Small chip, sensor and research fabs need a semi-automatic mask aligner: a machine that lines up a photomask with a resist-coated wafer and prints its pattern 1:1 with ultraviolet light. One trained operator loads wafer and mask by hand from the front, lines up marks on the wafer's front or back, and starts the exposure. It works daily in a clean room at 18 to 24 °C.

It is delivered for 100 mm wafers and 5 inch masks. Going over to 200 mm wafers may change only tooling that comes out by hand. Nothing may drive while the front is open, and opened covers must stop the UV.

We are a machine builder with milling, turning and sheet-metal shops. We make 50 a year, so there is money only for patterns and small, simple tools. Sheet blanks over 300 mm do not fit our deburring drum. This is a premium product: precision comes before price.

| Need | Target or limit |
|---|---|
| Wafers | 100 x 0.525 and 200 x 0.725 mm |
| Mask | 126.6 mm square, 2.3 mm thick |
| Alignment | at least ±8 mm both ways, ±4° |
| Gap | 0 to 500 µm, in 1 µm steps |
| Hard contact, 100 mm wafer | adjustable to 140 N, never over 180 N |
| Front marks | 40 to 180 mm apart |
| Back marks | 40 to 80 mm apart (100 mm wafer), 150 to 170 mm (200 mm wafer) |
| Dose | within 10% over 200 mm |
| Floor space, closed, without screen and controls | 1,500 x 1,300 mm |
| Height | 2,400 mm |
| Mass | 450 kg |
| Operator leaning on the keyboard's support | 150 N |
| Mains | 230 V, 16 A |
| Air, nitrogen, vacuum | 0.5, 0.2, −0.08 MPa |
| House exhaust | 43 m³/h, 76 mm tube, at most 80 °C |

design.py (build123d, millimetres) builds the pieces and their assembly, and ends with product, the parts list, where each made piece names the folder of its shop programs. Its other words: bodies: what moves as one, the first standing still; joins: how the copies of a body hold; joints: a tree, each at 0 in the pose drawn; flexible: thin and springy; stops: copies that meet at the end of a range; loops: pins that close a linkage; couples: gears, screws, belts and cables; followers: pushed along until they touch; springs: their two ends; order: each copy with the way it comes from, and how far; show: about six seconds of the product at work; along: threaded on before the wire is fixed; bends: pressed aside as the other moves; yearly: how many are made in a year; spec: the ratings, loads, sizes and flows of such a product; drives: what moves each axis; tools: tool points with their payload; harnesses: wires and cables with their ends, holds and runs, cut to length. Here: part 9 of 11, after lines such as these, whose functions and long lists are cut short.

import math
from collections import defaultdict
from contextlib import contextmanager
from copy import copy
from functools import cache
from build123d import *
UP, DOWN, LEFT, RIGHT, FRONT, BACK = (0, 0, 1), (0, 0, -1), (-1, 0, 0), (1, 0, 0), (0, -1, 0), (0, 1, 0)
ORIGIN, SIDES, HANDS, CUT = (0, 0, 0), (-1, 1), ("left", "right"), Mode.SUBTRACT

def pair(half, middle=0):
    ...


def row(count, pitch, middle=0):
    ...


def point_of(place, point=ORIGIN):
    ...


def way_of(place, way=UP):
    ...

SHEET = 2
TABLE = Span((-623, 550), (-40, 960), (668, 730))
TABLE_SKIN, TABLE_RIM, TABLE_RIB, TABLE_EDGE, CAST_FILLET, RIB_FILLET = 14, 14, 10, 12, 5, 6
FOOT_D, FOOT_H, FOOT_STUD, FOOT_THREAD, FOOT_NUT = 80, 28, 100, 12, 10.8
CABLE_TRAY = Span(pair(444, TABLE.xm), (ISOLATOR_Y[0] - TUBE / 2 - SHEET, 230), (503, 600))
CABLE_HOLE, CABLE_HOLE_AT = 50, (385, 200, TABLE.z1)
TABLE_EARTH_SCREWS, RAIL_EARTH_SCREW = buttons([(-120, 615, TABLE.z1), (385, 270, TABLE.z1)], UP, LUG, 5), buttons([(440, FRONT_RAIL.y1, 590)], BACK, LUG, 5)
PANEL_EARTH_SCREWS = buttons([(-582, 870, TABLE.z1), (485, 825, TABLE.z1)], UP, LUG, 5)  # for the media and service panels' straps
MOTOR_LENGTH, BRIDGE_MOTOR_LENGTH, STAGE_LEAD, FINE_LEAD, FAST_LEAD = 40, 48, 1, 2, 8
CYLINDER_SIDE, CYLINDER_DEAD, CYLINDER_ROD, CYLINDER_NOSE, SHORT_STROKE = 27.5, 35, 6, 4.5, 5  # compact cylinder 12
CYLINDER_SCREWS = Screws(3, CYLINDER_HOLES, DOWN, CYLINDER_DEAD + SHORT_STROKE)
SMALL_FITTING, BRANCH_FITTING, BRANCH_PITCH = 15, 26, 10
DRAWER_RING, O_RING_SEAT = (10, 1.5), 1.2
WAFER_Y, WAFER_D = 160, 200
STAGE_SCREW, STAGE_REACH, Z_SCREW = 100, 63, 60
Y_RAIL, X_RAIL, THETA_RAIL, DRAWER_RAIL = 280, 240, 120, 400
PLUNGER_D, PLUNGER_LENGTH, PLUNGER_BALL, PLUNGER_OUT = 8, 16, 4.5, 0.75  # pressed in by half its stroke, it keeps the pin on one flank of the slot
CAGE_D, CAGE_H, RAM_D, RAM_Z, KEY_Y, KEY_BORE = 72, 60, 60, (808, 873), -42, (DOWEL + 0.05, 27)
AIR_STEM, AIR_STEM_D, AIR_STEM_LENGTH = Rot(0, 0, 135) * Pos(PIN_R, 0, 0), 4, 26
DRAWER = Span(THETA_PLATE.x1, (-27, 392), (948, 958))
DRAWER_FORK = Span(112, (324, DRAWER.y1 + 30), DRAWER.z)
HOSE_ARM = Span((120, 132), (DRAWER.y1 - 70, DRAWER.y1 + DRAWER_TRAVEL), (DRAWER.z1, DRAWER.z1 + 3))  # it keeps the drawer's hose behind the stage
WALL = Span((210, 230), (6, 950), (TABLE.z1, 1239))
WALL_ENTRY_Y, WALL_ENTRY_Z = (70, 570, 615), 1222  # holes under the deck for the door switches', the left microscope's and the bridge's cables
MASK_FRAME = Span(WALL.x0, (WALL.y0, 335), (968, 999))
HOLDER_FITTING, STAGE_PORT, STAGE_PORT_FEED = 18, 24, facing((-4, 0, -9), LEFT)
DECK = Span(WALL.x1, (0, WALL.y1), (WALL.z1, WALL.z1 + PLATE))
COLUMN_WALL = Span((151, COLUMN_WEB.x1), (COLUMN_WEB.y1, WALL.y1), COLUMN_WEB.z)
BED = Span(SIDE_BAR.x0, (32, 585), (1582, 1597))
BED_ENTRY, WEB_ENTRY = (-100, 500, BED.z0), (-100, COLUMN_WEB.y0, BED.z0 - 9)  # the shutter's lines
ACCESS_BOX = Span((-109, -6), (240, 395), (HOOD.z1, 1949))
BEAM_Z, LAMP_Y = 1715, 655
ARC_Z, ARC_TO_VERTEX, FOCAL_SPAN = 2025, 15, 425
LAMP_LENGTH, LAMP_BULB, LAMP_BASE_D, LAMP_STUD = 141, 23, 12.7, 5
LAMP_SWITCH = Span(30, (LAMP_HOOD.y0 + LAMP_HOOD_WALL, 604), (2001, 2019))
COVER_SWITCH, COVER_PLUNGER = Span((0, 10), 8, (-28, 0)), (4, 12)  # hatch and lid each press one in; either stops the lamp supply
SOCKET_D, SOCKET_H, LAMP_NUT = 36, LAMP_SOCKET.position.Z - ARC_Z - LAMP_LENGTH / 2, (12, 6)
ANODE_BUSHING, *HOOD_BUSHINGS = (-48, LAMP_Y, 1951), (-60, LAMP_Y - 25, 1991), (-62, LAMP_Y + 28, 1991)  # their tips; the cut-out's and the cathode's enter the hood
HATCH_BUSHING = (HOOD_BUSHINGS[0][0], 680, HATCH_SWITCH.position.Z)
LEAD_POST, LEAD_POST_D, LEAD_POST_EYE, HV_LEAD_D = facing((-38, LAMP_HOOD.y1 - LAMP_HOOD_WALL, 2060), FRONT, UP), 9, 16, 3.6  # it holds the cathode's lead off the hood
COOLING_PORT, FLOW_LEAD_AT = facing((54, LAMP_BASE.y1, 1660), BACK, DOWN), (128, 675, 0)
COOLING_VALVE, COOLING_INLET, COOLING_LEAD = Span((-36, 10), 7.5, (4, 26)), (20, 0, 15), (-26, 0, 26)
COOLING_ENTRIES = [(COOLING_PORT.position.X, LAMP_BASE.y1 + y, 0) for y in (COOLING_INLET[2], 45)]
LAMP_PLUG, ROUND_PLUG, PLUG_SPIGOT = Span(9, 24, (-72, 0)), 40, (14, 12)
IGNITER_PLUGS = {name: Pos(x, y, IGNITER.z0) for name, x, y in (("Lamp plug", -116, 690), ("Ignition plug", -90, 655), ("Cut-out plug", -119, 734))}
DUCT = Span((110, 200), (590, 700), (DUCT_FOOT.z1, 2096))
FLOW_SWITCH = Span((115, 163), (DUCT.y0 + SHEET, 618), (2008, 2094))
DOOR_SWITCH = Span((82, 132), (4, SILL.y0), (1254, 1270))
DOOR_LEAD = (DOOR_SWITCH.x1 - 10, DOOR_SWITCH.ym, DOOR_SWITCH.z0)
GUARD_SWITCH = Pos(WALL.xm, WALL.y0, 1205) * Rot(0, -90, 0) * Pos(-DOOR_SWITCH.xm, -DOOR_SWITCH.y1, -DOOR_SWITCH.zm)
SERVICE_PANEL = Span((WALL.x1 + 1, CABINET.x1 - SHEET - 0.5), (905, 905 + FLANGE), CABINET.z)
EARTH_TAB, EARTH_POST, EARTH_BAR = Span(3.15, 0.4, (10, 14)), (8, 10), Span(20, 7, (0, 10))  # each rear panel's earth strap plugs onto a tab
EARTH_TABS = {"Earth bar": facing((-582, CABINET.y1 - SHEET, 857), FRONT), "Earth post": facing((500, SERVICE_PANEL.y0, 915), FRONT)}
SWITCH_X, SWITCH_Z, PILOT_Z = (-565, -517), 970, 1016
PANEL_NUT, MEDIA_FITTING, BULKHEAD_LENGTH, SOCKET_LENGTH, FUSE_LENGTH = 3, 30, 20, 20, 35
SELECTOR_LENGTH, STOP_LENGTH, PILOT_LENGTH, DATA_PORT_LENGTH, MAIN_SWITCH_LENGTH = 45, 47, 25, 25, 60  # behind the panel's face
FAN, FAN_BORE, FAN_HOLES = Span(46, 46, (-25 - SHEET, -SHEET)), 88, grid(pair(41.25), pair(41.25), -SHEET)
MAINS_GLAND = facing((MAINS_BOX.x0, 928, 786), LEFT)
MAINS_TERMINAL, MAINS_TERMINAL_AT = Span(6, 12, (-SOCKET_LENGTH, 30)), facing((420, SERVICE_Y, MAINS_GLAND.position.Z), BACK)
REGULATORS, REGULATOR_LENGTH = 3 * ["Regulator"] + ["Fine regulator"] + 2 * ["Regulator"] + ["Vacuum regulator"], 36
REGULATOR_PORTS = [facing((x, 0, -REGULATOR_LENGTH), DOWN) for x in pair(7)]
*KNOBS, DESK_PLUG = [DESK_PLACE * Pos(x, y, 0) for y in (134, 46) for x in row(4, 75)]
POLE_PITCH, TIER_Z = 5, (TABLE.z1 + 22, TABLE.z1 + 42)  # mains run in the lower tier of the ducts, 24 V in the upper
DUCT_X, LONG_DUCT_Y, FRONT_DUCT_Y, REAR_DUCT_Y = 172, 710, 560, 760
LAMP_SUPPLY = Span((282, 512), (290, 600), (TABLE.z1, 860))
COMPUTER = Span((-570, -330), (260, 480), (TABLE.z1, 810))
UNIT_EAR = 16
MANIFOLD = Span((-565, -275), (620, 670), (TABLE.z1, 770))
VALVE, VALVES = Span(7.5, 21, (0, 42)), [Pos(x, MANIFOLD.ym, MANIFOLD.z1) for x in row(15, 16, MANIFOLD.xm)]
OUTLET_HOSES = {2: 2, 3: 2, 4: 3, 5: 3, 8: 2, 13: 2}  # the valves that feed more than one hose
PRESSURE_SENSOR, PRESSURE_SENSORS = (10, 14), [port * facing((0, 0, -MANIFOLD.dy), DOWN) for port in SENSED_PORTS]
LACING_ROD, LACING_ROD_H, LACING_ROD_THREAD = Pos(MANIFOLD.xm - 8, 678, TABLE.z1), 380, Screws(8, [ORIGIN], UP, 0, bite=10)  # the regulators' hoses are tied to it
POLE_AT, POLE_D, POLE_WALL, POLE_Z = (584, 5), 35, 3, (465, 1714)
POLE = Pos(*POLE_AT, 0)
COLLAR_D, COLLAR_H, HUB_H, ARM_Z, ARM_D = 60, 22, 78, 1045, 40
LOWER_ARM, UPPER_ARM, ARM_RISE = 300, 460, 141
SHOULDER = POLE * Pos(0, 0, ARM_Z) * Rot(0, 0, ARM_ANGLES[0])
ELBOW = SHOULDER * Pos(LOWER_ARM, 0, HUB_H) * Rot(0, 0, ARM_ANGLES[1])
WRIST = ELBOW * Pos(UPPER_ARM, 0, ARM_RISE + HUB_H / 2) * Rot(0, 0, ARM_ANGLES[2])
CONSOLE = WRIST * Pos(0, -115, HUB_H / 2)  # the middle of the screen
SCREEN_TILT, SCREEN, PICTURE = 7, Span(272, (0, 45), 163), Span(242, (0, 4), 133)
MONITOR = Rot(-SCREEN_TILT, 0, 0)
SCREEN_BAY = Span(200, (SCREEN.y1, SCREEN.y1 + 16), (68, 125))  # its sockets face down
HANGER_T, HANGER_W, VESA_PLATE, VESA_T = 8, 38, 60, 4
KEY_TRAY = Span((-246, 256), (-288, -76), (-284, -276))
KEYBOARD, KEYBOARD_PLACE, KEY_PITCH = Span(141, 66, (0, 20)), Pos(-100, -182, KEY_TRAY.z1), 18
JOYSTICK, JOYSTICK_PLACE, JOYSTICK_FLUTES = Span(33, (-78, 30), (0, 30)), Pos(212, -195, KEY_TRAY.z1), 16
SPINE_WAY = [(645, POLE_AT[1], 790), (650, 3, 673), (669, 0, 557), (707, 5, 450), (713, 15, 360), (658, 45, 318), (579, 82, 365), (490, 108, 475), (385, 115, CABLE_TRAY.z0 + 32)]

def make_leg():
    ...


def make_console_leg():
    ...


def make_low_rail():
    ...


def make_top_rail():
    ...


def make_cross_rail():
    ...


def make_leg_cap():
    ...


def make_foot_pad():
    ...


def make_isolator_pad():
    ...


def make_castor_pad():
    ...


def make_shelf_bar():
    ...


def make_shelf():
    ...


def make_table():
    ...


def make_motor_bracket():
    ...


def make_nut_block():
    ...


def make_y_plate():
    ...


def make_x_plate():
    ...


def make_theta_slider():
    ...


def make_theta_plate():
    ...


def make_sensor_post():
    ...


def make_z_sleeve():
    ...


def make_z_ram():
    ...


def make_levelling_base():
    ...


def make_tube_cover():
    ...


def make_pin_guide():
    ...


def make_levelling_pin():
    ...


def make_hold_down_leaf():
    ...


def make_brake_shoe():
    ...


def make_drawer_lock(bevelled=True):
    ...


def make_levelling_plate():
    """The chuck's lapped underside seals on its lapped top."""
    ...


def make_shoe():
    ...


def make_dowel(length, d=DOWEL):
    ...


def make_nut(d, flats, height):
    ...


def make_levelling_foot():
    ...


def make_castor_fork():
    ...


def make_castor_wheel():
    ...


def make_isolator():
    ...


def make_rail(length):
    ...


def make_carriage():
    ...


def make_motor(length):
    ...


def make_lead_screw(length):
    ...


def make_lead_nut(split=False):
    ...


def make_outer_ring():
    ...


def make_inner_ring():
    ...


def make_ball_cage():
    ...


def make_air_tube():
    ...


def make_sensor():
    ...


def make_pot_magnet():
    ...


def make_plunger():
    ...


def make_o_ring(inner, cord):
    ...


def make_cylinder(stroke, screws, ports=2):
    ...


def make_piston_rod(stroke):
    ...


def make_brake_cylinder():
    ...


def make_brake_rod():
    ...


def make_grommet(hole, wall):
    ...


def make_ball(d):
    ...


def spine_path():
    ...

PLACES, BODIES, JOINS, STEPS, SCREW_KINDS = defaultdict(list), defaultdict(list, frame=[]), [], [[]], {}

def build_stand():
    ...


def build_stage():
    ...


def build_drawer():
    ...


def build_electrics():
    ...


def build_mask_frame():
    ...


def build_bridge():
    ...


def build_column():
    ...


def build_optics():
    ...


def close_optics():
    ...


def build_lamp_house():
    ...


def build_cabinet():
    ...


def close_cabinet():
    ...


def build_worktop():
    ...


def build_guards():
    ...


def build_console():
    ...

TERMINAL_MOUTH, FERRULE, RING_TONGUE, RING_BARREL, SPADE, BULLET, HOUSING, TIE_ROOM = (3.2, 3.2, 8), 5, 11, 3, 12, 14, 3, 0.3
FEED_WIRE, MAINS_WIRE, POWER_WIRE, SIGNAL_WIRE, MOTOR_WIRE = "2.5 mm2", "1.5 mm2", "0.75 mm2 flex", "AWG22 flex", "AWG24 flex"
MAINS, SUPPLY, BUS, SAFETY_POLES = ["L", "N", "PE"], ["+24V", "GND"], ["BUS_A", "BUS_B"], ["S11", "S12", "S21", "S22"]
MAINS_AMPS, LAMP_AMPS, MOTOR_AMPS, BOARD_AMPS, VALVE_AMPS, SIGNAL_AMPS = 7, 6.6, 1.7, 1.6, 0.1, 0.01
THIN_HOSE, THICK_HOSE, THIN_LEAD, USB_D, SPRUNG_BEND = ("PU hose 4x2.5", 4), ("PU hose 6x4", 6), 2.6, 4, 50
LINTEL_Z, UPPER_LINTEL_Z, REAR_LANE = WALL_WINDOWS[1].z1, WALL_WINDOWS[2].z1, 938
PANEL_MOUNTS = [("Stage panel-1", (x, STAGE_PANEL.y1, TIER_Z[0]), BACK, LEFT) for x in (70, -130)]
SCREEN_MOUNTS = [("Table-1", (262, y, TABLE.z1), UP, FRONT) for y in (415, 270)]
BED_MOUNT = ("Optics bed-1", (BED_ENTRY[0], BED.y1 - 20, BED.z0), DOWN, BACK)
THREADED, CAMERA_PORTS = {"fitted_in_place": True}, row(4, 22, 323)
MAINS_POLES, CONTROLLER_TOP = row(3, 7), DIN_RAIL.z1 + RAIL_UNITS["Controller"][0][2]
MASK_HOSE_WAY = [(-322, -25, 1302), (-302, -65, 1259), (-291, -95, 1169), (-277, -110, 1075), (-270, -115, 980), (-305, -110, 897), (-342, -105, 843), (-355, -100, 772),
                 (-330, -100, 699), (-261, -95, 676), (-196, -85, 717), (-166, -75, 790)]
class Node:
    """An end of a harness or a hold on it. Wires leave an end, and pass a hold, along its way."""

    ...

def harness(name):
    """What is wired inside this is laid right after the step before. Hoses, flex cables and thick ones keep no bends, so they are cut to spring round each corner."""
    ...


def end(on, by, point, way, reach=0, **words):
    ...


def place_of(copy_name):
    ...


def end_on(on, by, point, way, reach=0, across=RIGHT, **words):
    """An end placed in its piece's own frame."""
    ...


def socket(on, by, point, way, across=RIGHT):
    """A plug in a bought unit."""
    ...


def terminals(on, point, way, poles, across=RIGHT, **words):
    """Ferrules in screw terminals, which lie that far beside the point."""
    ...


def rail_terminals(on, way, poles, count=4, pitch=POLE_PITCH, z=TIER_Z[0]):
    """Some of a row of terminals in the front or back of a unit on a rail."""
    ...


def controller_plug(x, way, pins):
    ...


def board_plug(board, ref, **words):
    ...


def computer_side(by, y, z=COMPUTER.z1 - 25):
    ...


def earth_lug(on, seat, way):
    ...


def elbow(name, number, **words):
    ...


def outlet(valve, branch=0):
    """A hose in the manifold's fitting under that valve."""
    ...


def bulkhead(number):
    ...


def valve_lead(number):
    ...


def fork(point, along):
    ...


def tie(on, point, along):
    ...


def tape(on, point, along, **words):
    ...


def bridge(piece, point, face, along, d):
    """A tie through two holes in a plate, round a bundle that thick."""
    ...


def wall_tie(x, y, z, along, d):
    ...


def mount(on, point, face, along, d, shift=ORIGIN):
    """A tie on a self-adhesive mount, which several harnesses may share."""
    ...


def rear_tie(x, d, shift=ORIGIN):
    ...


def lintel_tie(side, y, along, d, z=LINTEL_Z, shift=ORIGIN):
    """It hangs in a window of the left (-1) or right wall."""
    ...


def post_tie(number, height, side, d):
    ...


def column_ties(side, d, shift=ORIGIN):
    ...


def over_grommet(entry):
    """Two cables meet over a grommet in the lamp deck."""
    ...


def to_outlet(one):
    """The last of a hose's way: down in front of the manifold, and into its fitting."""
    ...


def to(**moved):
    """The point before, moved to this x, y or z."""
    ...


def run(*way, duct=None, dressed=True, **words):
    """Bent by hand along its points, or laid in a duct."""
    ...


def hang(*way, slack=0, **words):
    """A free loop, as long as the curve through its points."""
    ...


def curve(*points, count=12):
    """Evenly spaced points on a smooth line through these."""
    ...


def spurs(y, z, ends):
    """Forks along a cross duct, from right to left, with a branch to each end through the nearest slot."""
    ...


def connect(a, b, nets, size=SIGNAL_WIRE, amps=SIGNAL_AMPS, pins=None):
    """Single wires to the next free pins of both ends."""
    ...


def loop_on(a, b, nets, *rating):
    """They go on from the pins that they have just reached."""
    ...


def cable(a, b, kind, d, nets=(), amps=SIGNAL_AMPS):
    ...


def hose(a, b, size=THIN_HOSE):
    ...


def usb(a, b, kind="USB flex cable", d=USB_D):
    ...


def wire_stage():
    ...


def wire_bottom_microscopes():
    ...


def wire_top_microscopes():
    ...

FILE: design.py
def wire_mains():
    y, z = REAR_DUCT_Y, TIER_Z[0]
    with harness("Mains feed"):
        source = terminals("Mains terminal-1", point_of(MAINS_TERMINAL_AT, (0, 0, MAINS_TERMINAL.z0)), FRONT, MAINS_POLES, UP)
        switch_in, switch_out = (end_on("Main switch-1", "ferrule", (0, v, -MAIN_SWITCH_LENGTH), DOWN, FERRULE, pitch=8) for v in pair(4))
        breaker_in, breaker_out = (rail_terminals("Breaker-1", way, (1, 2), 2, 17.8) for way in (BACK, FRONT))
        filter_in, filter_out = (rail_terminals("Mains filter-1", way, poles, 3, 10) for way, poles in ((FRONT, (1, 2)), (BACK, (1, 2, 3))))
        live, neutral = (rail_terminals(f"Terminal block-{k}", BACK, (4, 3, 2)) for k in (3, 2))
        earth = rail_terminals("Earth block-1", BACK, (4, 3, 2, 1))
        contactor_in, contactor_out = (rail_terminals("Contactor-1", way, (1, 3), 3, 12) for way in (FRONT, BACK))
        lamp = socket("Lamp supply-1", "C13", (LAMP_SUPPLY.x0 + 70, LAMP_SUPPLY.y1 - UNIT_EAR, z), BACK)
        fuses = [end_on(f"Fuse holder-{k}", "spade 6.3", (0, 0, -FUSE_LENGTH), DOWN, SPADE, pitch=7) for k in (2, 1)]
        outlets = [end_on(f"Mains outlet-{k}", "ferrule", (0, 0, -SOCKET_LENGTH), DOWN, FERRULE, pitch=7) for k in (2, 1)]
        for k, (a, b) in enumerate(((source, switch_in), (switch_out, breaker_in), (breaker_out, filter_in)), 1):
            connect(a, b, [f"L{k}", f"N{k}"], FEED_WIRE, MAINS_AMPS)
        connect(source, earth, ["PE"], FEED_WIRE)
        for net, bar, switched, spare in zip(MAINS, (live, neutral, earth), (contactor_in, contactor_in, lamp), (fuses, outlets, outlets)):
            connect(filter_out, bar, [net], FEED_WIRE, MAINS_AMPS)
            connect(bar, switched, [net], MAINS_WIRE, 3)
            connect(bar, spare[0], [net], MAINS_WIRE, 2)
            loop_on(*spare, [net], MAINS_WIRE, 1)
        connect(contactor_out, lamp, ["L_LAMP", "N_LAMP"], MAINS_WIRE, 3)
        for k, ends in enumerate(zip(fuses, outlets), 1):
            connect(*ends, [f"L_OUTLET{k}"], MAINS_WIRE, 1)

        right, left = (mount("Table-1", (x, v, TABLE.z1), UP, LEFT, d) for x, v, d in ((300, y, 12), (-330, 850, 9)))
        run(source, source.off(40), right.off(-50), right, cover="sleeve")
        run(lamp, to(y=y - 25), right.off(-45), right, cover="sleeve")
        panel = mount("Service panel-1", (440, SERVICE_PANEL.y0, 1000), FRONT, UP, 7)
        spread = fork(panel.off(25), UP)
        run(right, right.off(-50), (435, 860, 850), panel.off(-80), panel, spread, cover="sleeve")
        for one in fuses + outlets:
            run(spread, spread.off(10), (one.point.X, one.off(15).Y, 1060), one.off(15), one)
        corner, forks = fork((DUCT_X + 15, y, z), LEFT), spurs(y, z, [breaker_in, filter_out, live, neutral, earth, contactor_in])
        run(right, right.off(20), corner.off(-55), corner)
        run(corner, *forks, duct="Cross duct-2")
        rear = rear_tie(70, 5)
        run(corner, to(x=DUCT_X), to(y=rear.point.Y), rear.off(-25), rear, rear.off(25), contactor_out.off(30), contactor_out)
        run(forks[-1], to(x=-260), to(y=left.point.Y, z=left.point.Z), left)
        for one in (switch_in, switch_out):
            run(left, to(x=one.point.X), to(z=one.point.Z), one)
        run(breaker_out, to(y=filter_in.off(15).Y), filter_in.off(15), filter_in)
    y = FRONT_DUCT_Y + 9
    with harness("Supplies"):
        bars = [rail_terminals(name, FRONT, poles) for name, poles in (("Terminal block-3", (3, 2)), ("Terminal block-2", (3, 2)), ("Earth block-1", (4, 3, 2)))]
        plus, minus = (rail_terminals(name, FRONT, (3,)) for name in ("Fuse block-1", "Terminal block-1"))
        supply_in, supply_out = (rail_terminals("Power supply-1", FRONT, poles, 8, 9) for poles in ((6, 7, 8), (1, 2)))
        computer, lug = computer_side("C13", 440, z), earth_lug("Table-1", TABLE_EARTH_SCREWS.seats[0], FRONT)
        for load, amps in ((supply_in, 2.4), (computer, 0.4)):
            for net, bar in zip(MAINS, bars):
                connect(bar, load, [net], MAINS_WIRE, amps)
        connect(bars[2], lug, ["PE"], FEED_WIRE)
        for net, bar in zip(SUPPLY, (plus, minus)):
            connect(supply_out, bar, [net], "4 mm2", 10)
        right, forks = mount("Table-1", (305, 615, TABLE.z1), UP, LEFT, 9), spurs(y, z, bars + [plus, minus, lug])
        for one in (supply_in, supply_out):
            run(one, to(y=right.point.Y), to(x=372, z=right.point.Z), right)
        run(right, to(x=258), to(y=y, z=z), forks[0])
        run(*forks, duct="Cross duct-1")
        run(forks[-1], to(x=-260), to(y=computer.point.Y), computer)
    with harness("Earth strap"):
        table, stand = earth_lug("Table-1", TABLE_EARTH_SCREWS.seats[1], FRONT), earth_lug("Cross rail-1", RAIL_EARTH_SCREW.seats[0], LEFT)
        connect(table, stand, ["PE"], "4 mm2 flex")
        run(table, table.off(12), to(y=235, z=742), to(y=CABLE_HOLE_AT[1] + 12), to(z=640), to(y=stand.point.Y + 4, z=stand.point.Z), stand)


def wire_control():
    y, z = REAR_DUCT_Y, TIER_Z[1]
    with harness("Control"):
        fuses, minus = (rail_terminals(name, BACK, (4, 3, 2, 1)) for name in ("Fuse block-1", "Terminal block-1"))
        pole_in, pole_out = (rail_terminals("Contactor-1", way, (2,), 3, 12) for way in (FRONT, BACK))
        coil = rail_terminals("Contactor-1", FRONT, (1, 2), 2, 12, z)
        feeds, contacts = ([rail_terminals(f"Safety relay-{k}", FRONT, range(1, count + 1), z=level) for k, count in enumerate(counts, 1)] for counts, level in zip(((3, 3), (4, 4)), TIER_Z))
        power, lines, signals = (controller_plug(x, FRONT, pins) for x, pins in ((0, 4), (40, 4), (80, 8)))
        motors, valves, shutter = board_plug("Motor board-1", "J1"), board_plug("Valve board-1", "J1"), board_plug("Valve board-1", "J11")
        lamp, valve = socket("Lamp supply-1", "D-sub 9", (LAMP_SUPPLY.x0 + 30, LAMP_SUPPLY.y1 - UNIT_EAR, 785), BACK), valve_lead(1)
        fans = [end_on(f"Fan-{k}", "lead", (-30, FAN.y1, FAN.zm), BACK) for k in (1, 2)]
        stop, remote = (end_on(f"Interlock socket-{k}", "solder", (0, 0, -SOCKET_LENGTH), DOWN, pitch=2.8) for k in (1, 2))
        connect(fuses, contacts[1], ["+24V_DRIVES"], POWER_WIRE, 3 * BOARD_AMPS)
        connect(contacts[1], pole_in, ["+24V_GUARDED"], POWER_WIRE, 3 * BOARD_AMPS)
        connect(pole_out, motors, ["VBUS"], POWER_WIRE, 3 * BOARD_AMPS)
        connect(minus, motors, ["GND"], POWER_WIRE, 3 * BOARD_AMPS)
        for net, loads, size, amps in (("VBUS_CONTROL", [power], POWER_WIRE, 2.5), ("+24V_SAFETY", feeds[:1], SIGNAL_WIRE, 0.4), ("+24V_FANS", fans, SIGNAL_WIRE, 0.2)):
            connect(fuses, loads[0], [net], size, amps)
            connect(minus, loads[0], ["GND"], size, amps)
            for load in loads[1:]:
                loop_on(loads[0], load, [net, "GND"], size, amps / 2)
        connect(power, valves, ["VBUS_CONTROL>VBUS", "GND"], POWER_WIRE, BOARD_AMPS)
        for board in (motors, valves):
            connect(lines, board, BUS)
        for unit, nets in ((feeds[0], ["STOP_OK"]), (feeds[1], ["DOORS_OK"]), (lamp, ["IGNITE", "LAMP_LIT", "GND"]), (remote, ["START", "READY", "GND"])):
            connect(signals, unit, nets)
        connect(contacts[0], coil, ["COIL", "GND"], amps=0.3)
        loop_on(coil, feeds[1], ["COIL", "GND"], SIGNAL_WIRE, 0.1)
        connect(contacts[0], stop, ["STOP_OUT", "STOP_BACK"])
        connect(shutter, contacts[1], ["+24V"], amps=VALVE_AMPS)
        connect(contacts[1], valve, ["+24V_SHUTTER"], amps=VALVE_AMPS)
        connect(shutter, valve, ["VALVE1"], amps=VALVE_AMPS)

        corner, forks = fork((DUCT_X - 15, y, z), LEFT), spurs(y, z, [fuses, minus, pole_in, coil, power, lines, signals] + feeds + contacts)
        entry, sill, lintel = fork((WALL.x1 + 5, y, z), LEFT), wall_tie(WALL.x1, 690, 760, FRONT, 6), wall_tie(WALL.x1, 300, 830, UP, 5)
        run(entry, corner)
        run(corner, *forks, duct="Cross duct-2")
        rear = rear_tie(70, 2.5, (0, -4, 0))
        run(corner, to(x=DUCT_X), to(y=rear.point.Y), rear.off(-25), rear, rear.off(25), pole_out.off(24), pole_out)
        run(entry, to(x=250), sill.off(-25), sill)
        run(sill, sill.off(20), lamp.off(30), lamp)
        run(sill, wall_tie(WALL.x1, 440, sill.point.Z, FRONT, 5), to(y=lintel.point.Y), lintel, to(z=900), to(x=motors.off(25).X, y=330, z=980), motors.off(25), motors, cover="twisted")
        panel = mount("Service panel-1", (325, SERVICE_PANEL.y0, 1040), FRONT, UP, 5)
        run(entry, to(x=270), (panel.point.X, 880, 880), panel.off(-100), panel, cover="sleeve")
        spread = fork(fans[0].off(14) - (12, 0, 0), RIGHT)
        run(panel, to(z=spread.point.Z), spread)
        for one in fans:
            run(spread, one.off(14), one)
        for one in (stop, remote):
            run(panel, to(z=one.point.Z - 25), to(y=one.off(15).Y, z=one.point.Z), one.off(15), one)
        left = mount("Table-1", (-450, 775, TABLE.z1), UP, LEFT, 6)
        run(forks[-1], to(x=-260), left.off(-110), left)
        run(left, to(x=valves.point.X), to(z=valves.off(25).Z), valves.off(25), valves)
        split = fork((valve.point.X, 712, valve.point.Z), FRONT)
        run(left, to(x=valve.point.X), to(z=valve.point.Z), split, valve)
        run(split, to(y=shutter.point.Y), shutter)
    with harness("Valves"):
        for k in range(2, len(VALVES) + 1):
            plug, valve = board_plug("Valve board-1", f"J{10 + k}"), valve_lead(k)
            connect(plug, valve, ["+24V", f"VALVE{k}"], MOTOR_WIRE, VALVE_AMPS)
            run(plug, to(z=valve.point.Z), valve)
    with harness("Front panel"):
        inputs, relay = controller_plug(20, BACK, 8), rail_terminals("Safety relay-1", BACK, (1, 2, 3, 4), z=z)
        stop = end_on("Stop button-1", "ferrule", (0, 0, -STOP_LENGTH), DOWN, FERRULE, pitch=4)
        connect(relay, stop, SAFETY_POLES)
        units = [stop]
        for name, length, by, reach, uses in (("Selector", SELECTOR_LENGTH, "ferrule", FERRULE, ("LAMP_ON", "MACHINE_ON")), ("Pilot lamp", PILOT_LENGTH, "solder", 0, ("LAMP_LIT", "RUNNING"))):
            for k, net in enumerate(uses, 1):
                units.append(end_on(f"{name}-{k}", by, (0, 0, -length), DOWN, reach, pitch=4))
                connect(inputs, units[-1], [net, "+24V" if name == "Selector" else "GND"])
        reset, mirror_contact = rail_terminals("Safety relay-1", BACK, (1, 2)), rail_terminals("Contactor-1", BACK, (1, 2), 2, 12, z + 15)
        for a, b, net in ((reset, units[2], "RESET_OUT"), (units[2], mirror_contact, "RESET"), (mirror_contact, reset, "RESET_BACK")):
            connect(a, b, [net])
        panel = mount("Left front-1", (-380, SHEET, SWITCH_Z - 50), BACK, RIGHT, 7)
        for one in units:
            run(one, to(y=68), panel.off(-35) + (0, 55, 0), panel.off(-35), panel)
        ties = [wall_tie(-WALL.x1, v, 760, BACK, 7) for v in (100, 355)]
        entry, rear = fork((-WALL.x1 - 5, FRONT_DUCT_Y + 9, z + 9), RIGHT), fork((-125, REAR_LANE, z + 9), RIGHT)
        run(panel, to(x=-245), to(y=20, z=800), ties[0].off(-60), *ties, cover="spiral")
        run(ties[1], ties[1].off(60), to(x=-255, y=entry.point.Y, z=entry.point.Z), entry, cover="spiral")
        run(entry, to(x=-DUCT_X), to(y=REAR_LANE), rear, duct="Long duct-1")
        for one in (relay, reset, mirror_contact, inputs):
            run(rear, to(x=one.point.X), one)


def wire_sensors():
    with harness("Pressure sensors"):
        y, z = MANIFOLD.y1 + 18, MANIFOLD.z1 + 13
        lintel, spread, forks = lintel_tie(-1, 805, RIGHT, 7), fork((-10, 805, 880), RIGHT), []
        for k, x in enumerate(row(len(PRESSURE_SENSORS), 18), 1):
            lead = end(f"Pressure sensor-{k}", "lead", Vector(point_of(PRESSURE_SENSORS[k - 1], (0, 0, 10))) + (0, 0, PRESSURE_SENSOR[0] / 2 - 0.25), UP)
            poles = terminals("Controller-1", point_of(place_of("Controller-1"), (x, -20, CONTROLLER_TOP)), UP, row(3, POLE_PITCH))
            cable(poles, lead, "3x0.08 cable", 2.2, ["+24V_SENSORS", f"PRESSURE{k}", "GND"])
            run(spread, spread.off(8), poles.off(45), poles)
            if k == 1:
                first = lead
            else:
                forks.append(fork((lead.point.X + 12, y, z), RIGHT))
                run(lead, lead.off(12), to(y=y, z=z), forks[-1])
        run(first, first.off(12), to(y=y, z=z), *forks)
        run(forks[-1], to(x=-246), to(y=lintel.point.Y, z=880), to(z=lintel.point.Z), lintel, lintel.off(40), spread.off(-40), spread, cover="ties")
    for name, seat, point in zip(("Media", "Service"), PANEL_EARTH_SCREWS.seats, EARTH_TABS):
        with harness(f"{name} panel strap"):
            lug, tab = earth_lug("Table-1", seat, BACK), end_on(f"{point}-1", "spade 6.3", (0, 0, EARTH_TAB.z1), UP, SPADE)
            connect(lug, tab, ["PE"], FEED_WIRE)
            run(lug, lug.off(14), tab.off(16), tab)


def wire_doors():
    leads = ((DOOR_LEAD, DOWN), (point_of(GUARD_SWITCH, (DOOR_SWITCH.x1 - 22, DOOR_SWITCH.ym, DOOR_SWITCH.z1)), LEFT))
    for k, (name, side, lead, level) in enumerate(zip(("Shield", "Guard"), SIDES, leads, TIER_Z), 1):
        with harness(f"{name} switch"):
            switch, poles = end(f"Door switch-{k}", "lead", *lead), rail_terminals("Safety relay-2", BACK, (1, 2, 3, 4), z=level)
            cable(switch, poles, "4x0.14 cable", 3.4, [f"{name.upper()}_{pole}" for pole in SAFETY_POLES])
            y, z = WALL_ENTRY_Y[0] + 3 * side, TIER_Z[1] + 8 + 2 * side
            down = [wall_tie(WALL.x1, 62 + 3 * side, level + 10 * side, DOWN, 3.4) for level in (1120, 850)]
            back = [wall_tie(WALL.x1, v + 10 * side, 744 + 2 * side, BACK, 3.4) for v in (200, 490)]
            rear = rear_tie(105, 3.4, (0, 2 * side, 0))
            run(switch, switch.off(25), (175, y, WALL_ENTRY_Z), to(x=252), down[0].off(-40), *down, to(z=back[0].point.Z), *back)
            run(back[1], back[1].off(20), to(x=252, y=FRONT_DUCT_Y + 9, z=z), to(x=DUCT_X + 8), to(y=rear.point.Y), rear.off(-25), rear, duct="Long duct-2")
            run(rear, rear.off(25), poles.off(27), poles)


def wire_data():
    back, z = COMPUTER.y1 - UNIT_EAR, COMPUTER.z1 - 25
    with harness("Data"):
        rise, spread = fork((-455, 530, 900), UP), fork((290, 800, 1060), UP)
        left, right = (lintel_tie(side, 780, RIGHT, 14) for side in SIDES)
        controller = socket("Controller-1", "RJ45", point_of(place_of("Controller-1"), (40, 0, CONTROLLER_TOP)), UP)
        network, ports = ("RJ45", "Cat6 cable", 5.5), ("USB-A", "USB cable", USB_D)
        serial = ("D-sub 9", "serial data cable", 4.5)
        for x, (by, kind, d), unit, shift in ((-545, serial, "Serial socket-1", 0), (-507, serial, "Serial socket-2", 0), (-472, network, "Network socket-1", 0),
                                               (-448, network, None, 0), (-422, ports, "USB socket-1", -4), (-398, ports, "USB socket-1", 4)):
            port = socket("Computer-1", by, (x, back, z), BACK)
            far = end_on(unit, "lead", (shift, 0, -SOCKET_LENGTH), DOWN) if unit else controller
            cable(port, far, kind, d)
            run(port, to(y=rise.point.Y), to(z=830), rise.off(-25), rise)
            if unit:
                run(spread, to(x=far.point.X, z=far.point.Z), far)
        wall = wall_tie(-WALL.x1, 660, 975, BACK, 14)
        run(rise, to(z=wall.point.Z), to(x=wall.point.X), wall, wall.off(35), to(x=-310, y=left.point.Y, z=left.point.Z), left, right, to(x=spread.point.X, y=spread.point.Y), spread, cover="ties")
        run(left, left.off(120), to(x=controller.point.X, y=controller.point.Y, z=900), controller)
    with harness("Front port"):
        front, port = end_on("Data port-1", "lead", (0, 0, -DATA_PORT_LENGTH), DOWN), socket("Computer-1", "USB-A", (COMPUTER.x0 + 25, COMPUTER.y0 + UNIT_EAR, z), FRONT)
        usb(port, front, "USB cable")
        table = mount("Table-1", (-555, 140, TABLE.z1), UP, FRONT, USB_D)
        run(port, port.off(20), table.off(-30), table, table.off(30), front.off(20), front)


def wire_optics():
    with harness("Shutter"):
        x, y, _ = BED_ENTRY
        gather = post_tie(5, 30, 1, 9)
        sensors = [end_on(f"Reed switch-{k}", "lead", ORIGIN, DOWN) for k in (1, 2)] + [end_on("UV sensor-1", "lead", (0, 0, -PILOT_LENGTH), DOWN)]
        plugs = [board_plug("Valve board-1", f"J3{k}", **THREADED) for k in (1, 2, 3)]
        for k, (plug, sensor) in enumerate(zip(plugs, sensors), 1):
            cable(plug, sensor, "3x0.08 cable", 2.2, ["+24V_SENSORS", f"SWITCH{k}_IN", "GND"])
        for reed in sensors[:2]:
            run(reed, to(x=-120), to(y=y + 15), gather.off(40), gather)
        run(sensors[2], sensors[2].off(12), to(x=-60, z=1670), gather.off(40), gather)
        valve, port = outlet(1), elbow("Small", 12)
        hose(valve, port)
        run(port, to(y=gather.point.Y), gather.off(40), gather)
        bed = mount(*BED_MOUNT, 9)
        web, window, wall = column_ties(-1, 9), lintel_tie(-1, 720, LEFT, 9, UPPER_LINTEL_Z), wall_tie(-WALL.x1, 720, 975, DOWN, 9)
        run(gather, to(y=y, z=BED.z0 - 22), bed.off(-20), bed, to(y=675), web[0].off(-40), *web, web[1].off(35), to(y=window.point.Y, z=1255), to(z=window.point.Z), window,
            to(x=-275), to(z=1060), wall.off(-35), wall, cover="ties")
        for plug in plugs:
            run(wall, wall.off(30), plug.off(60), plug)
        run(wall, wall.off(30), (-300, 585, 860), *to_outlet(valve))

def wire_lamp():
    with harness("Lamp leads"):
        anode, cut_out, cathode = (end("Igniter-1", "lead", tip, RIGHT) for tip in (ANODE_BUSHING, *HOOD_BUSHINGS))
        stud = end("Lamp-1", "ring M5", (0, LAMP_Y, ARC_Z - LAMP_LENGTH / 2), LEFT, RING_TONGUE, row=list(DOWN))
        cap = end_on("Lamp socket-1", "bullet", (0, SOCKET_D / 2, -7), BACK, BULLET)
        post = Node("holds", "post", point_of(LEAD_POST, (0, 0, LEAD_POST_EYE)), UP, {"by": "Lead post-1"})
        switch = end("Lamp switch-1", "spade 2.8", (LAMP_SWITCH.x0 + 10, LAMP_SWITCH.ym, LAMP_SWITCH.z1), UP, SPADE, row=list(RIGHT), pitch=6, after="Igniter-1")
        cable(anode, stud, "white 1x1.5 nickel strand in ceramic beads, 600 C, 20 kV", HV_LEAD_D, ["+LAMP"], LAMP_AMPS)
        cable(cathode, cap, "red 1x1.5 PTFE high-voltage cable, 250 C, 20 kV", HV_LEAD_D, ["-LAMP"], LAMP_AMPS)
        lid = end_on("Cover switch-2", "spade 2.8", (COVER_SWITCH.xm, 0, COVER_SWITCH.z0), DOWN, SPADE, BACK, pitch=6, after="Igniter-1")
        for a, b, net in ((cut_out, switch, "HEAT_OUT"), (switch, lid, "LID"), (lid, cut_out, "HATCH")):
            connect(a, b, [net], "AWG24 PTFE")
        run(anode, stud)
        run(cathode, cathode.off(14), to(z=2018), post.off(-18), post, post.off(16), cap.off(14), cap)
        branch = fork(switch.off(16) - (10, 0, 0), RIGHT)
        run(cut_out, cut_out.off(7), to(z=branch.point.Z), branch.off(-10), branch, switch.off(10), switch)
        run(branch, to(x=40), lid.off(18), lid)
    with harness("Hatch switch"):
        lead = end("Igniter-1", "lead", HATCH_BUSHING, RIGHT)
        hatch = end_on("Cover switch-1", "spade 2.8", (COVER_SWITCH.xm, 0, COVER_SWITCH.z0), DOWN, SPADE, BACK, pitch=6)
        connect(lead, hatch, ["HATCH", "HEAT_BACK"], "AWG24 PTFE")
        run(lead, lead.off(10), hatch.off(12), hatch)


def wire_column():
    def lamp_terminals(x, count, pitch):
        return terminals("Lamp supply-1", (LAMP_SUPPLY.x0 + x, LAMP_SUPPLY.y1 - UNIT_EAR, 820), BACK, row(count, pitch))

    def to_window(web, window):
        run(*web, web[1].off(35), to(y=window.point.Y, z=1255), to(z=window.point.Z), window, cover="ties")

    with harness("Lamp cables"):
        entry, web, window, wall = over_grommet(1), column_ties(1, 12), lintel_tie(1, 720, RIGHT, 12, UPPER_LINTEL_Z), wall_tie(WALL.x1, 720, 975, DOWN, 12)
        for name, by, length, nets, kind, d, amps, x, way in (
                ("Lamp plug", "heavy-duty 4", LAMP_PLUG.dz, ["+LAMP", "-LAMP", "PE"], "grey 3x1.5", 7, LAMP_AMPS, 45, [to(z=1692), to(x=-112, y=775)]),
                ("Ignition plug", "heavy-duty 4", LAMP_PLUG.dz, ["IGNITE", "GND"], "grey 2x1.5", 7, 0.5, 80, [to(z=1692), to(x=-92, y=775)]),
                ("Cut-out plug", "push-pull 2", ROUND_PLUG, ["HEAT_OUT", "HEAT_BACK"], "black 2x0.25 flex", 3.5, SIGNAL_AMPS, 105, [to(z=1750), (-85, 795, 1715)])):
            plug = end("Igniter-1", by, point_of(IGNITER_PLUGS[name], (0, 0, -length)), DOWN, drawn=f"{name}-1", keyed="coding pins")
            poles = lamp_terminals(x, len(nets), 8)
            cable(poles, plug, f"{kind} cable", d, nets, amps)
            run(plug, *way, entry.off(-46), entry)
            run(wall, wall.off(30), poles.off(70), poles)
        run(entry, entry.off(100), web[0].off(-70), web[0], cover="ties")
        to_window(web, window)
        run(window, to(x=285), to(z=1070), wall.off(-35), wall, cover="ties")
    with harness("Lamp cooling"):
        web, window, wall = column_ties(1, 9, (10, 0, 0)), lintel_tie(1, 720, RIGHT, 9, UPPER_LINTEL_Z, (0, 10, 0)), wall_tie(WALL.x1, 690, 975, DOWN, 6)
        flow, poles = end("Flow switch-1", "lead", (FLOW_SWITCH.xm, FLOW_SWITCH.ym, FLOW_SWITCH.z0), DOWN), lamp_terminals(14, 2, POLE_PITCH)
        valve, inlet = end_on("Cooling valve-1", "fitting", COOLING_INLET, RIGHT, across=BACK), bulkhead(2)
        coil, coil_poles = end_on("Cooling valve-1", "ferrule", COOLING_LEAD, UP, FERRULE, pitch=POLE_PITCH), lamp_terminals(26, 2, POLE_PITCH)
        cable(coil_poles, coil, "2x0.25 PTFE cable", 3, ["COOLING_OUT", "COOLING_BACK"], VALVE_AMPS)
        cable(poles, flow, "2x0.25 PTFE cable", 3, ["FLOW_OUT", "FLOW_BACK"])
        hose(inlet, valve, THICK_HOSE)
        taped = tape("Duct-1", (DUCT.x0 + SHEET + 1.6, FLOW_LEAD_AT[1], 1730), DOWN, after="Flow switch-1")
        run(flow, flow.off(40), taped.off(-40), taped, taped.off(15), (*FLOW_LEAD_AT[:2], 1690), to(z=1570), web[0].off(-60), web[0])
        under = fork((COOLING_PORT.position.X, 745, 1565), FRONT)
        run(valve, to(z=under.point.Z), under)
        run(coil, to(y=COOLING_ENTRIES[1][1]), to(z=under.point.Z), under)
        run(under, under.off(40), web[0].off(-60), web[0], cover="ties")
        run(wall, wall.off(30), coil_poles.off(50), coil_poles)
        to_window(web, window)
        run(window, to(x=260), wall.off(-35), wall, wall.off(30), poles.off(50), poles)
        run(window, to(x=310), to(y=820, z=inlet.point.Z + 40), inlet.off(40), inlet)
    with harness("Access box"):
        entry, column = over_grommet(0), mount("Column wall-1", (-COLUMN_WALL.x0, 915, 1400), RIGHT, DOWN, 9)
        walls = [wall_tie(-WALL.x0, column.point.Y, z, DOWN, 9) for z in (1120, 940)]
        for side, sag, nets in zip(SIDES, ((-168, 780, 1718), (-152, 740, 1695)), (SUPPLY, ["ENABLE_OUT", "ENABLE_BACK"])):
            box = end("Access box-1", "lead", (ACCESS_BOX.x0 + 8, ACCESS_BOX.y1, 1900 - 4 * side), BACK)
            poles = terminals("Controller-1", point_of(place_of("Controller-1"), (12 * side - 35, 0, CONTROLLER_TOP)), UP, row(2, POLE_PITCH))
            cable(poles, box, "white 2x0.5 cable", 5, nets, 0.12)
            run(box, *curve((-112, 440, 1898 - 4 * side), (-162, 520, 1860 - 4 * side), (-174, 620, 1797 - 6 * side), sag, entry.off(-30)), entry, dressed=False)
            run(walls[1], to(z=880), to(x=poles.point.X, y=poles.point.Y), poles)
        run(entry, entry.off(75), column.off(-50), column, column.off(40), (-95, 885, 1280), to(z=1215), walls[0].off(-40), *walls, cover="ties")


def wire_cord():
    with harness("Mains cord"):
        x, y, z = MAINS_GLAND.position
        poles = terminals("Mains terminal-1", (MAINS_TERMINAL_AT.position.X + MAINS_TERMINAL.x0 - 2, y, z), LEFT, MAINS_POLES, UP, after="Mains terminal-1")
        gland, wall = Node("holds", "gland", (x - 15, y, z), LEFT, {"by": "Mains gland-1"}), Node("ends", "supply", (262, 1010, 10), UP, {"by": "open"})
        cable(wall, poles, "3x2.5 cable", 10, ["L1", "N1", "PE"], MAINS_AMPS)
        run(poles, gland, to(x=wall.point.X), to(y=wall.point.Y), wall)


def pipe_supplies():
    with harness("Supply hoses"):
        right, left = (lintel_tie(side, 830, LEFT, 15) for side in SIDES[::-1])
        run(right, left, cover="ties")
        for port, number in ((1, 4), (4, 6), (5, 7), (3, 8)):  # exhaust, vacuum, nitrogen, air
            source, inlet = bulkhead(port), elbow("Large", number)
            hose(source, inlet, THICK_HOSE)
            run(source, source.off(30), to(x=320), right.off(-100), right)
            run(left, to(x=inlet.point.X), to(z=inlet.point.Z), inlet)
        table = mount("Table-1", (-380, 815, TABLE.z1), UP, RIGHT, 11)
        for first, last in ((3, 2), (5, 1)):  # exhaust, vacuum
            source, gallery = elbow("Large", first), elbow("Large", last)
            hose(source, gallery, THICK_HOSE)
            run(source, to(y=table.point.Y + 15), table.off(-50), table, to(x=-290), to(x=gallery.point.X, y=750, z=gallery.off(45).Z), gallery.off(45), gallery)


def pipe_clamps():
    z = MASK_FRAME.z1 + 16
    with harness("Clamp hoses"):
        ties = {side: [wall_tie(side * WALL.x0, y, z, BACK, 7) for y in (130, 270)] for side in SIDES}
        behind = [mount("Mask frame-1", (x, MASK_FRAME.y1, MASK_FRAME.zm), BACK, LEFT, 7) for x in pair(-110)]
        both, lintel = wall_tie(-WALL.x0, 400, z, BACK, 10), lintel_tie(-1, 450, LEFT, 10)
        for k, (side, valve) in enumerate(((-1, 3), (-1, 2), (1, 3), (1, 2)), len(VALVES) - len(OUTLET_HOSES) + 1):
            port, source = end_on(f"Small fitting-{k}", "fitting", (0, 0, SMALL_FITTING), UP), outlet(valve, side > 0)
            hose(source, port)
            run(port, to(x=ties[side][0].point.X), ties[side][0].off(-65), ties[side][0])
            run(lintel, lintel.off(50), *to_outlet(source))
        run(*ties[-1], both)
        run(*ties[1], to(y=behind[0].point.Y + 10), behind[0].off(-45), *behind, behind[1].off(45), both.off(-40), both)
        run(both, both.off(25), (-170, lintel.point.Y, z - 15), to(z=lintel.point.Z), lintel)


def pipe_stage():
    with harness("Drawer hose"):
        port, source, lintel = elbow("Small", 11), outlet(14), lintel_tie(-1, 530, LEFT, 4)
        hose(source, port)
        under = bridge("Drawer plate", (port.point.X, DRAWER_FORK.y0 - 6, DRAWER.z0), DOWN, BACK, 4)
        root, tip = (tie("Hose arm-1", (HOSE_ARM.xm, y, HOSE_ARM.z0 - 2.3), along) for y, along in ((470, BACK), (HOSE_ARM.y1 - 10, (-1, 1, 0))))
        run(port, under, to(y=DRAWER.y1 + 10), root.off(-25), root, to(x=HOSE_ARM.x1 + 6, y=tip.point.Y - 12), tip)
        hang(tip, (40, 680, 925), (-90, 570, 905), lintel)
        run(lintel, lintel.off(50), *to_outlet(source))
    with harness("Brake hoses"):
        lintel = lintel_tie(-1, 478, LEFT, 12)
        base = mount("Levelling base-1", (72, WAFER_Y + 45, RAM_Z[1]), DOWN, (-1, 1.5, 0), 7)
        for number in range(1, 7):
            port, source = elbow("Small", number), outlet(4 + number % 2, (number - 1) // 2)
            hose(source, port)
            run(lintel, lintel.off(50), *to_outlet(source))
            if number <= 2:
                hang(port, (-75, port.point.Y + 35, 875), (-105, 440, 890), lintel)
            elif number <= 4:
                hang(port, (port.point.X - 15, 200, 872), (-110, 330, 850), (-120, 455, 900), lintel)
            else:
                run(port, port.off(24), to(y=WAFER_Y, z=base.point.Z), base.off(-25), base)
        hang(base, (10, 310, 845), (-90, 450, 880), lintel)


def pipe_regulators():
    x, y, _ = LACING_ROD.position
    with harness("Regulator hoses"):
        high, low = (tie("Lacing rod-1", (x, y - 13.5, TABLE.z1 + height), DOWN) for height in (LACING_ROD_H - 60, 220))
        run(high, low)
        lintel, sill = lintel_tie(-1, 504, LEFT, 11), wall_tie(-WALL.x0, 380, TIER_Z[0], BACK, 10)
        run(low, low.off(60), (-260, 440, 840), (-200, 440, 795), sill.off(40), sill)
        supplies, galleries = [elbow("Reducing", k) for k in (4, 3)], [elbow("Reducing", k) for k in (1, 2)]
        for one in supplies + galleries:
            run(low, low.off(50), one.off(40) + (0, 0, 40 * (one.way.Z == 0)), one.off(25), one)
        valves, puff = [outlet(k) for k in (6, 7, 8, 9, 15)], outlet(13, 1)
        gauges, gauged = ([end_on(f"Twin fitting-{k}", "fitting", (0, v, BRANCH_FITTING), UP) for k in (5, 6)] for v in row(2, BRANCH_PITCH)[::-1])
        for one in valves + gauges + [puff]:
            run(low, low.off(50), *to_outlet(one))

        ring = end_on("Air tube-1", "fitting", point_of(AIR_STEM, (0, 0, -AIR_STEM_LENGTH)), DOWN)
        chuck, contact, seat, seal = (elbow("Small", k, after=f"Small elbow-{k}") for k in (7, 8, 9, 10))
        run(low, low.off(50), (-360, lintel.point.Y, 900), lintel.off(50), lintel)
        for source, load in zip([outlet(13), outlet(10)] + gauged, (chuck, seat, ring, contact)):
            hose(source, load)
            run(lintel, lintel.off(50), *to_outlet(source))
        hang(ring, (-68, 260, 825), (-90, 430, 865), lintel)
        hang(chuck, (32, 335, 915), (-80, 480, 905), lintel)
        hang(seal, (46, 340, 912), (-70, 488, 900), lintel)
        hang(contact, (-31, 290, 928), (-40, 380, 912), (-100, 480, 912), lintel)
        hang(seat, (-58, 360, 912), (-115, 480, 912), lintel)

        ports = [end_on(f"Stage port-{k}", "fitting", STAGE_PORT_FEED.position, LEFT, across=BACK) for k in range(1, 5)]
        front, panel = wall_tie(-WALL.x0, 120, sill.point.Z, BACK, 10), [mount(*spot, 7) for spot in PANEL_MOUNTS]
        for port in ports[:2]:
            run(port, to(x=front.point.X), to(z=front.point.Z), front)
        for port in ports[2:]:
            run(port, port.off(35), to(z=front.point.Z), panel[0])
        run(*panel, to(x=front.point.X), front, wall_tie(-WALL.x0, 250, sill.point.Z, BACK, 10), sill)
        for source, port in ((outlet(11), ports[0]), (outlet(12), ports[2]), (outlet(8, 1), ports[3])):
            hose(source, port)
            run(sill, sill.off(50), (-200, 450, 795), (-260, 470, 840), *to_outlet(source))

        names = [f"{kind}-{REGULATORS[:k].count(kind)}" for k, kind in enumerate(REGULATORS, 1)]
        for name, knob, source, load in zip(names, KNOBS, supplies + valves, galleries + [gauges[0], puff, ports[1], seal, gauges[1]]):
            inlet, outflow = (end(name, "fitting", point_of(knob * port), way_of(knob * port)) for port in REGULATOR_PORTS)
            hose(source, inlet)
            hose(outflow, load)
            for one in (inlet, outflow):
                hang(one, (one.point.X, one.off(26).Y, DECK.z0 - 15), high, slack=45)


def pipe_mask_holder():
    with harness("Mask hose"):
        holder, port = end_on("Holder fitting-1", "fitting", (0, 0, HOLDER_FITTING), UP), end_on("Stage port-1", "fitting", (0, 0, STAGE_PORT), UP)
        hose(port, holder, THICK_HOSE)
        hang(holder, *MASK_HOSE_WAY, port)


def wire_console():
    screen, y, z = CONSOLE * MONITOR, FRONT_DUCT_Y - 9, TIER_Z[1]
    down, sideways, behind = (way_of(screen, way) for way in (DOWN, RIGHT, BACK))

    def bay(by, x):
        return socket("Monitor-1", by, point_of(screen, (x, SCREEN_BAY.ym, SCREEN_BAY.z0)), down, sideways)

    def screen_tie(x, d):
        return mount("Monitor-1", point_of(screen, (x, SCREEN.y1, -50)), behind, down, d)

    with harness("Screen"):
        entry, last = fork((-DUCT_X, y, z), RIGHT), screen_tie(115, 10)
        for near, far, kind, d, amps, v, x in (("USB-A", "USB-B", "USB cable", USB_D, 0.4, 380, 90), ("HDMI", "HDMI", "HDMI cable", 5.5, 0.05, 405, 115), ("barrel", "barrel", "12 V lead", 3.5, 2.1, 430, 140)):
            port, plug = computer_side(near, v), bay(far, x)
            cable(port, plug, f"black {kind}", d, amps=amps)
            run(port, to(x=-272), to(y=y, z=z), entry)
            run(last, last.off(-25), plug.off(25), plug)
        table = [mount(*spot, 10) for spot in SCREEN_MOUNTS]
        tray = bridge("Cable tray", (300, 160, CABLE_TRAY.z0 + SHEET), UP, FRONT, 10)
        run(entry, to(x=table[0].point.X), table[0].off(-30), table[0], duct="Cross duct-1")
        run(*table, to(y=CABLE_HOLE_AT[1]), to(x=330, z=770), to(x=CABLE_HOLE_AT[0]), to(z=560), to(x=tray.point.X, z=tray.point.Z), tray, dressed=False, cover="ties")
        path, pole = spine_path(), tie("Pole-1", point_of(POLE * Rot(0, 0, 30), (POLE_D / 2 + 5.3, 0, 930)), UP)
        run(tray, to(y=SPINE_WAY[-1][1]), to(x=350, z=SPINE_WAY[-1][2]), *[path @ (k / 20) + SPINE_WAY[0] for k in range(20, -1, -1)], to(z=840), pole.off(-35), pole, cover="ties")
        under = HUB_H / 2 - ARM_D / 2 - 5.3
        lower = tie("Lower arm-1", point_of(SHOULDER, (LOWER_ARM / 2, 0, under)), way_of(SHOULDER, RIGHT))
        rise = Vector(UPPER_ARM - 40, 0, ARM_RISE - 40)
        upper = [tie("Upper arm-1", point_of(ELBOW, Vector(20, 0, 9.5) + rise * share), way_of(ELBOW, rise.normalized())) for share in (0.35, 0.7)]
        hang(pole, point_of(SHOULDER, (45, 25, -30)), lower, slack=20, cover="braid")
        hang(lower, point_of(SHOULDER, (LOWER_ARM - 30, -20, -35)), point_of(ELBOW, (85, 0, -45)), upper[0], cover="braid")
        run(*upper, cover="braid")
        hang(upper[1], point_of(WRIST, (0, 0, -HUB_H - 45)), last.off(80) + Vector(behind) * 15, last, slack=15, cover="braid")
    with harness("Keyboard, trackball and joystick"):
        edge, level = HANGER_W / 2 + 4, KEY_TRAY.z0 - HANGER_T / 2
        gather, last = fork(point_of(CONSOLE, (edge, KEY_TRAY.y1 + 12, KEY_TRAY.z1 + 6)), way_of(CONSOLE, BACK)), screen_tie(-115, 7)
        for name, point, x, reach in (("Keyboard", (120, KEYBOARD.y1, 10), -140, 12), ("Trackball", (0, 77, 7), -115, 20), ("Joystick", (0, JOYSTICK.y1, 6), -90, 76)):
            lead, plug = end_on(f"{name}-1", "lead", point, BACK), bay("USB-A", x)
            usb(plug, lead, "black USB cable", 3)
            run(lead, lead.off(reach), gather.off(-22), gather)
            run(last, last.off(-25), plug.off(25), plug)
        strap = tie("Hanger-1", point_of(screen, (-11, SCREEN.y1 + HANGER_T + 3.5, -180)), down)
        knee = tie("Hanger-1", point_of(CONSOLE, (edge, -12, level)), way_of(CONSOLE, BACK))
        run(gather, gather.off(10), knee.off(-10), knee, knee.off(46), strap.off(30), strap, strap.off(-35), last.off(50), last, cover="spiral")


for build in (build_stand, build_stage, build_electrics, build_drawer, wire_stage, pipe_stage, build_mask_frame, pipe_clamps, build_bridge, build_column, wire_bottom_microscopes,
              wire_top_microscopes, build_optics, wire_optics, close_optics, build_lamp_house, build_cabinet, wire_column, build_guards, build_console, wire_mains, wire_control, wire_sensors, wire_doors, wire_data,
              wire_console, pipe_supplies, pipe_regulators, close_cabinet, build_worktop, pipe_mask_holder):
    build()


def copies(name, piece):
    return [place * piece for place in PLACES[name]]


if __name__ == "__main__":
    assembly = Compound(children=[
        *copies("Leg", make_leg()),  # Leg
        *copies("Console leg", make_console_leg()),  # Console leg
        *copies("Low rail", make_low_rail()),  # Low rail
        *copies("Top rail", make_top_rail()),  # Top rail
        *copies("Cross rail", make_cross_rail()),  # Cross rail
        *copies("Shelf bar", make_shelf_bar()),  # Shelf bar
        *copies("Leg cap", make_leg_cap()),  # Leg cap
        *copies("Foot pad", make_foot_pad()),  # Foot pad
        *copies("Castor pad", make_castor_pad()),  # Castor pad
        *copies("Isolator pad", make_isolator_pad()),  # Isolator pad
        *copies("Levelling foot", make_levelling_foot()),  # Levelling foot
        *copies("Foot nut", make_nut(FOOT_THREAD, 18, FOOT_NUT)),  # Foot nut
        *copies("Castor fork", make_castor_fork()),  # Castor fork
        *copies("Castor wheel", make_castor_wheel()),  # Castor wheel
        *copies("Shelf", make_shelf()),  # Shelf
        *copies("Isolator", make_isolator()),  # Isolator
        *copies("Table", make_table()),  # Table
        *copies("Table grommet", make_grommet(CABLE_HOLE, TABLE_SKIN)),  # Table grommet
        *copies("Y rail", make_rail(Y_RAIL)),  # Y rail
        *copies("Carriage", make_carriage()),  # Carriage
        *copies("Dowel 6x20", make_dowel(20)),  # Dowel 6x20
        *copies("Y plate", make_y_plate()),  # Y plate
        *copies("Motor bracket", make_motor_bracket()),  # Motor bracket
        *copies("Stage motor", make_motor(MOTOR_LENGTH)),  # Stage motor
        *copies("Stage lead screw", make_lead_screw(STAGE_SCREW)),  # Stage lead screw
        *copies("Nut block", make_nut_block()),  # Nut block
        *copies("Stage nut", make_lead_nut(split=True)),  # Stage nut
        *copies("X rail", make_rail(X_RAIL)),  # X rail
        *copies("X plate", make_x_plate()),  # X plate
        *copies("Theta rail", make_rail(THETA_RAIL)),  # Theta rail
        *copies("Theta slider", make_theta_slider()),  # Theta slider
        *copies("Dowel 6x24", make_dowel(24)),  # Dowel 6x24
        *copies("Outer ring", make_outer_ring()),  # Outer ring
        *copies("Inner ring", make_inner_ring()),  # Inner ring
        *copies("Theta plate", make_theta_plate()),  # Theta plate
        *copies("Sensor post", make_sensor_post()),  # Sensor post
        *copies("Limit switch", make_sensor()),  # Limit switch
        *copies("Pot magnet", make_pot_magnet()),  # Pot magnet
        *copies("Plunger", make_plunger()),  # Plunger
        *copies("Plunger ball", make_ball(PLUNGER_BALL)),  # Plunger ball
        *copies("Lift motor", make_motor(MOTOR_LENGTH)),  # Lift motor
        *copies("Lift lead screw", make_lead_screw(Z_SCREW)),  # Lift lead screw
        *copies("Z sleeve", make_z_sleeve()),  # Z sleeve
        *copies("Ball cage", make_ball_cage()),  # Ball cage
        *copies("Z ram", make_z_ram()),  # Z ram
        *copies("Lift nut", make_lead_nut(split=True)),  # Lift nut
        *copies("Levelling base", make_levelling_base()),  # Levelling base
        *copies("Dowel 6x40", make_dowel(40)),  # Dowel 6x40
        *copies("Air tube", make_air_tube()),  # Air tube
        *copies("Tube cover", make_tube_cover()),  # Tube cover
        *copies("Pin guide", make_pin_guide()),  # Pin guide
        *copies("Levelling pin", make_levelling_pin()),  # Levelling pin
        *copies("Short cylinder", make_cylinder(SHORT_STROKE, CYLINDER_SCREWS)),  # Short cylinder
        *copies("Short piston rod", make_piston_rod(SHORT_STROKE)),  # Short piston rod
        *copies("Brake cylinder", make_brake_cylinder()),  # Brake cylinder
        *copies("Brake rod", make_brake_rod()),  # Brake rod
        *copies("Brake shoe", make_brake_shoe()),  # Brake shoe
        *copies("Drawer lock", make_drawer_lock()),  # Drawer lock
        *copies("Hold-down leaf", make_hold_down_leaf()),  # Hold-down leaf
        *copies("Shoe", make_shoe()),  # Shoe
        *copies("Levelling plate", make_levelling_plate()),  # Levelling plate
        *copies("O-ring", make_o_ring(*DRAWER_RING)),  # O-ring
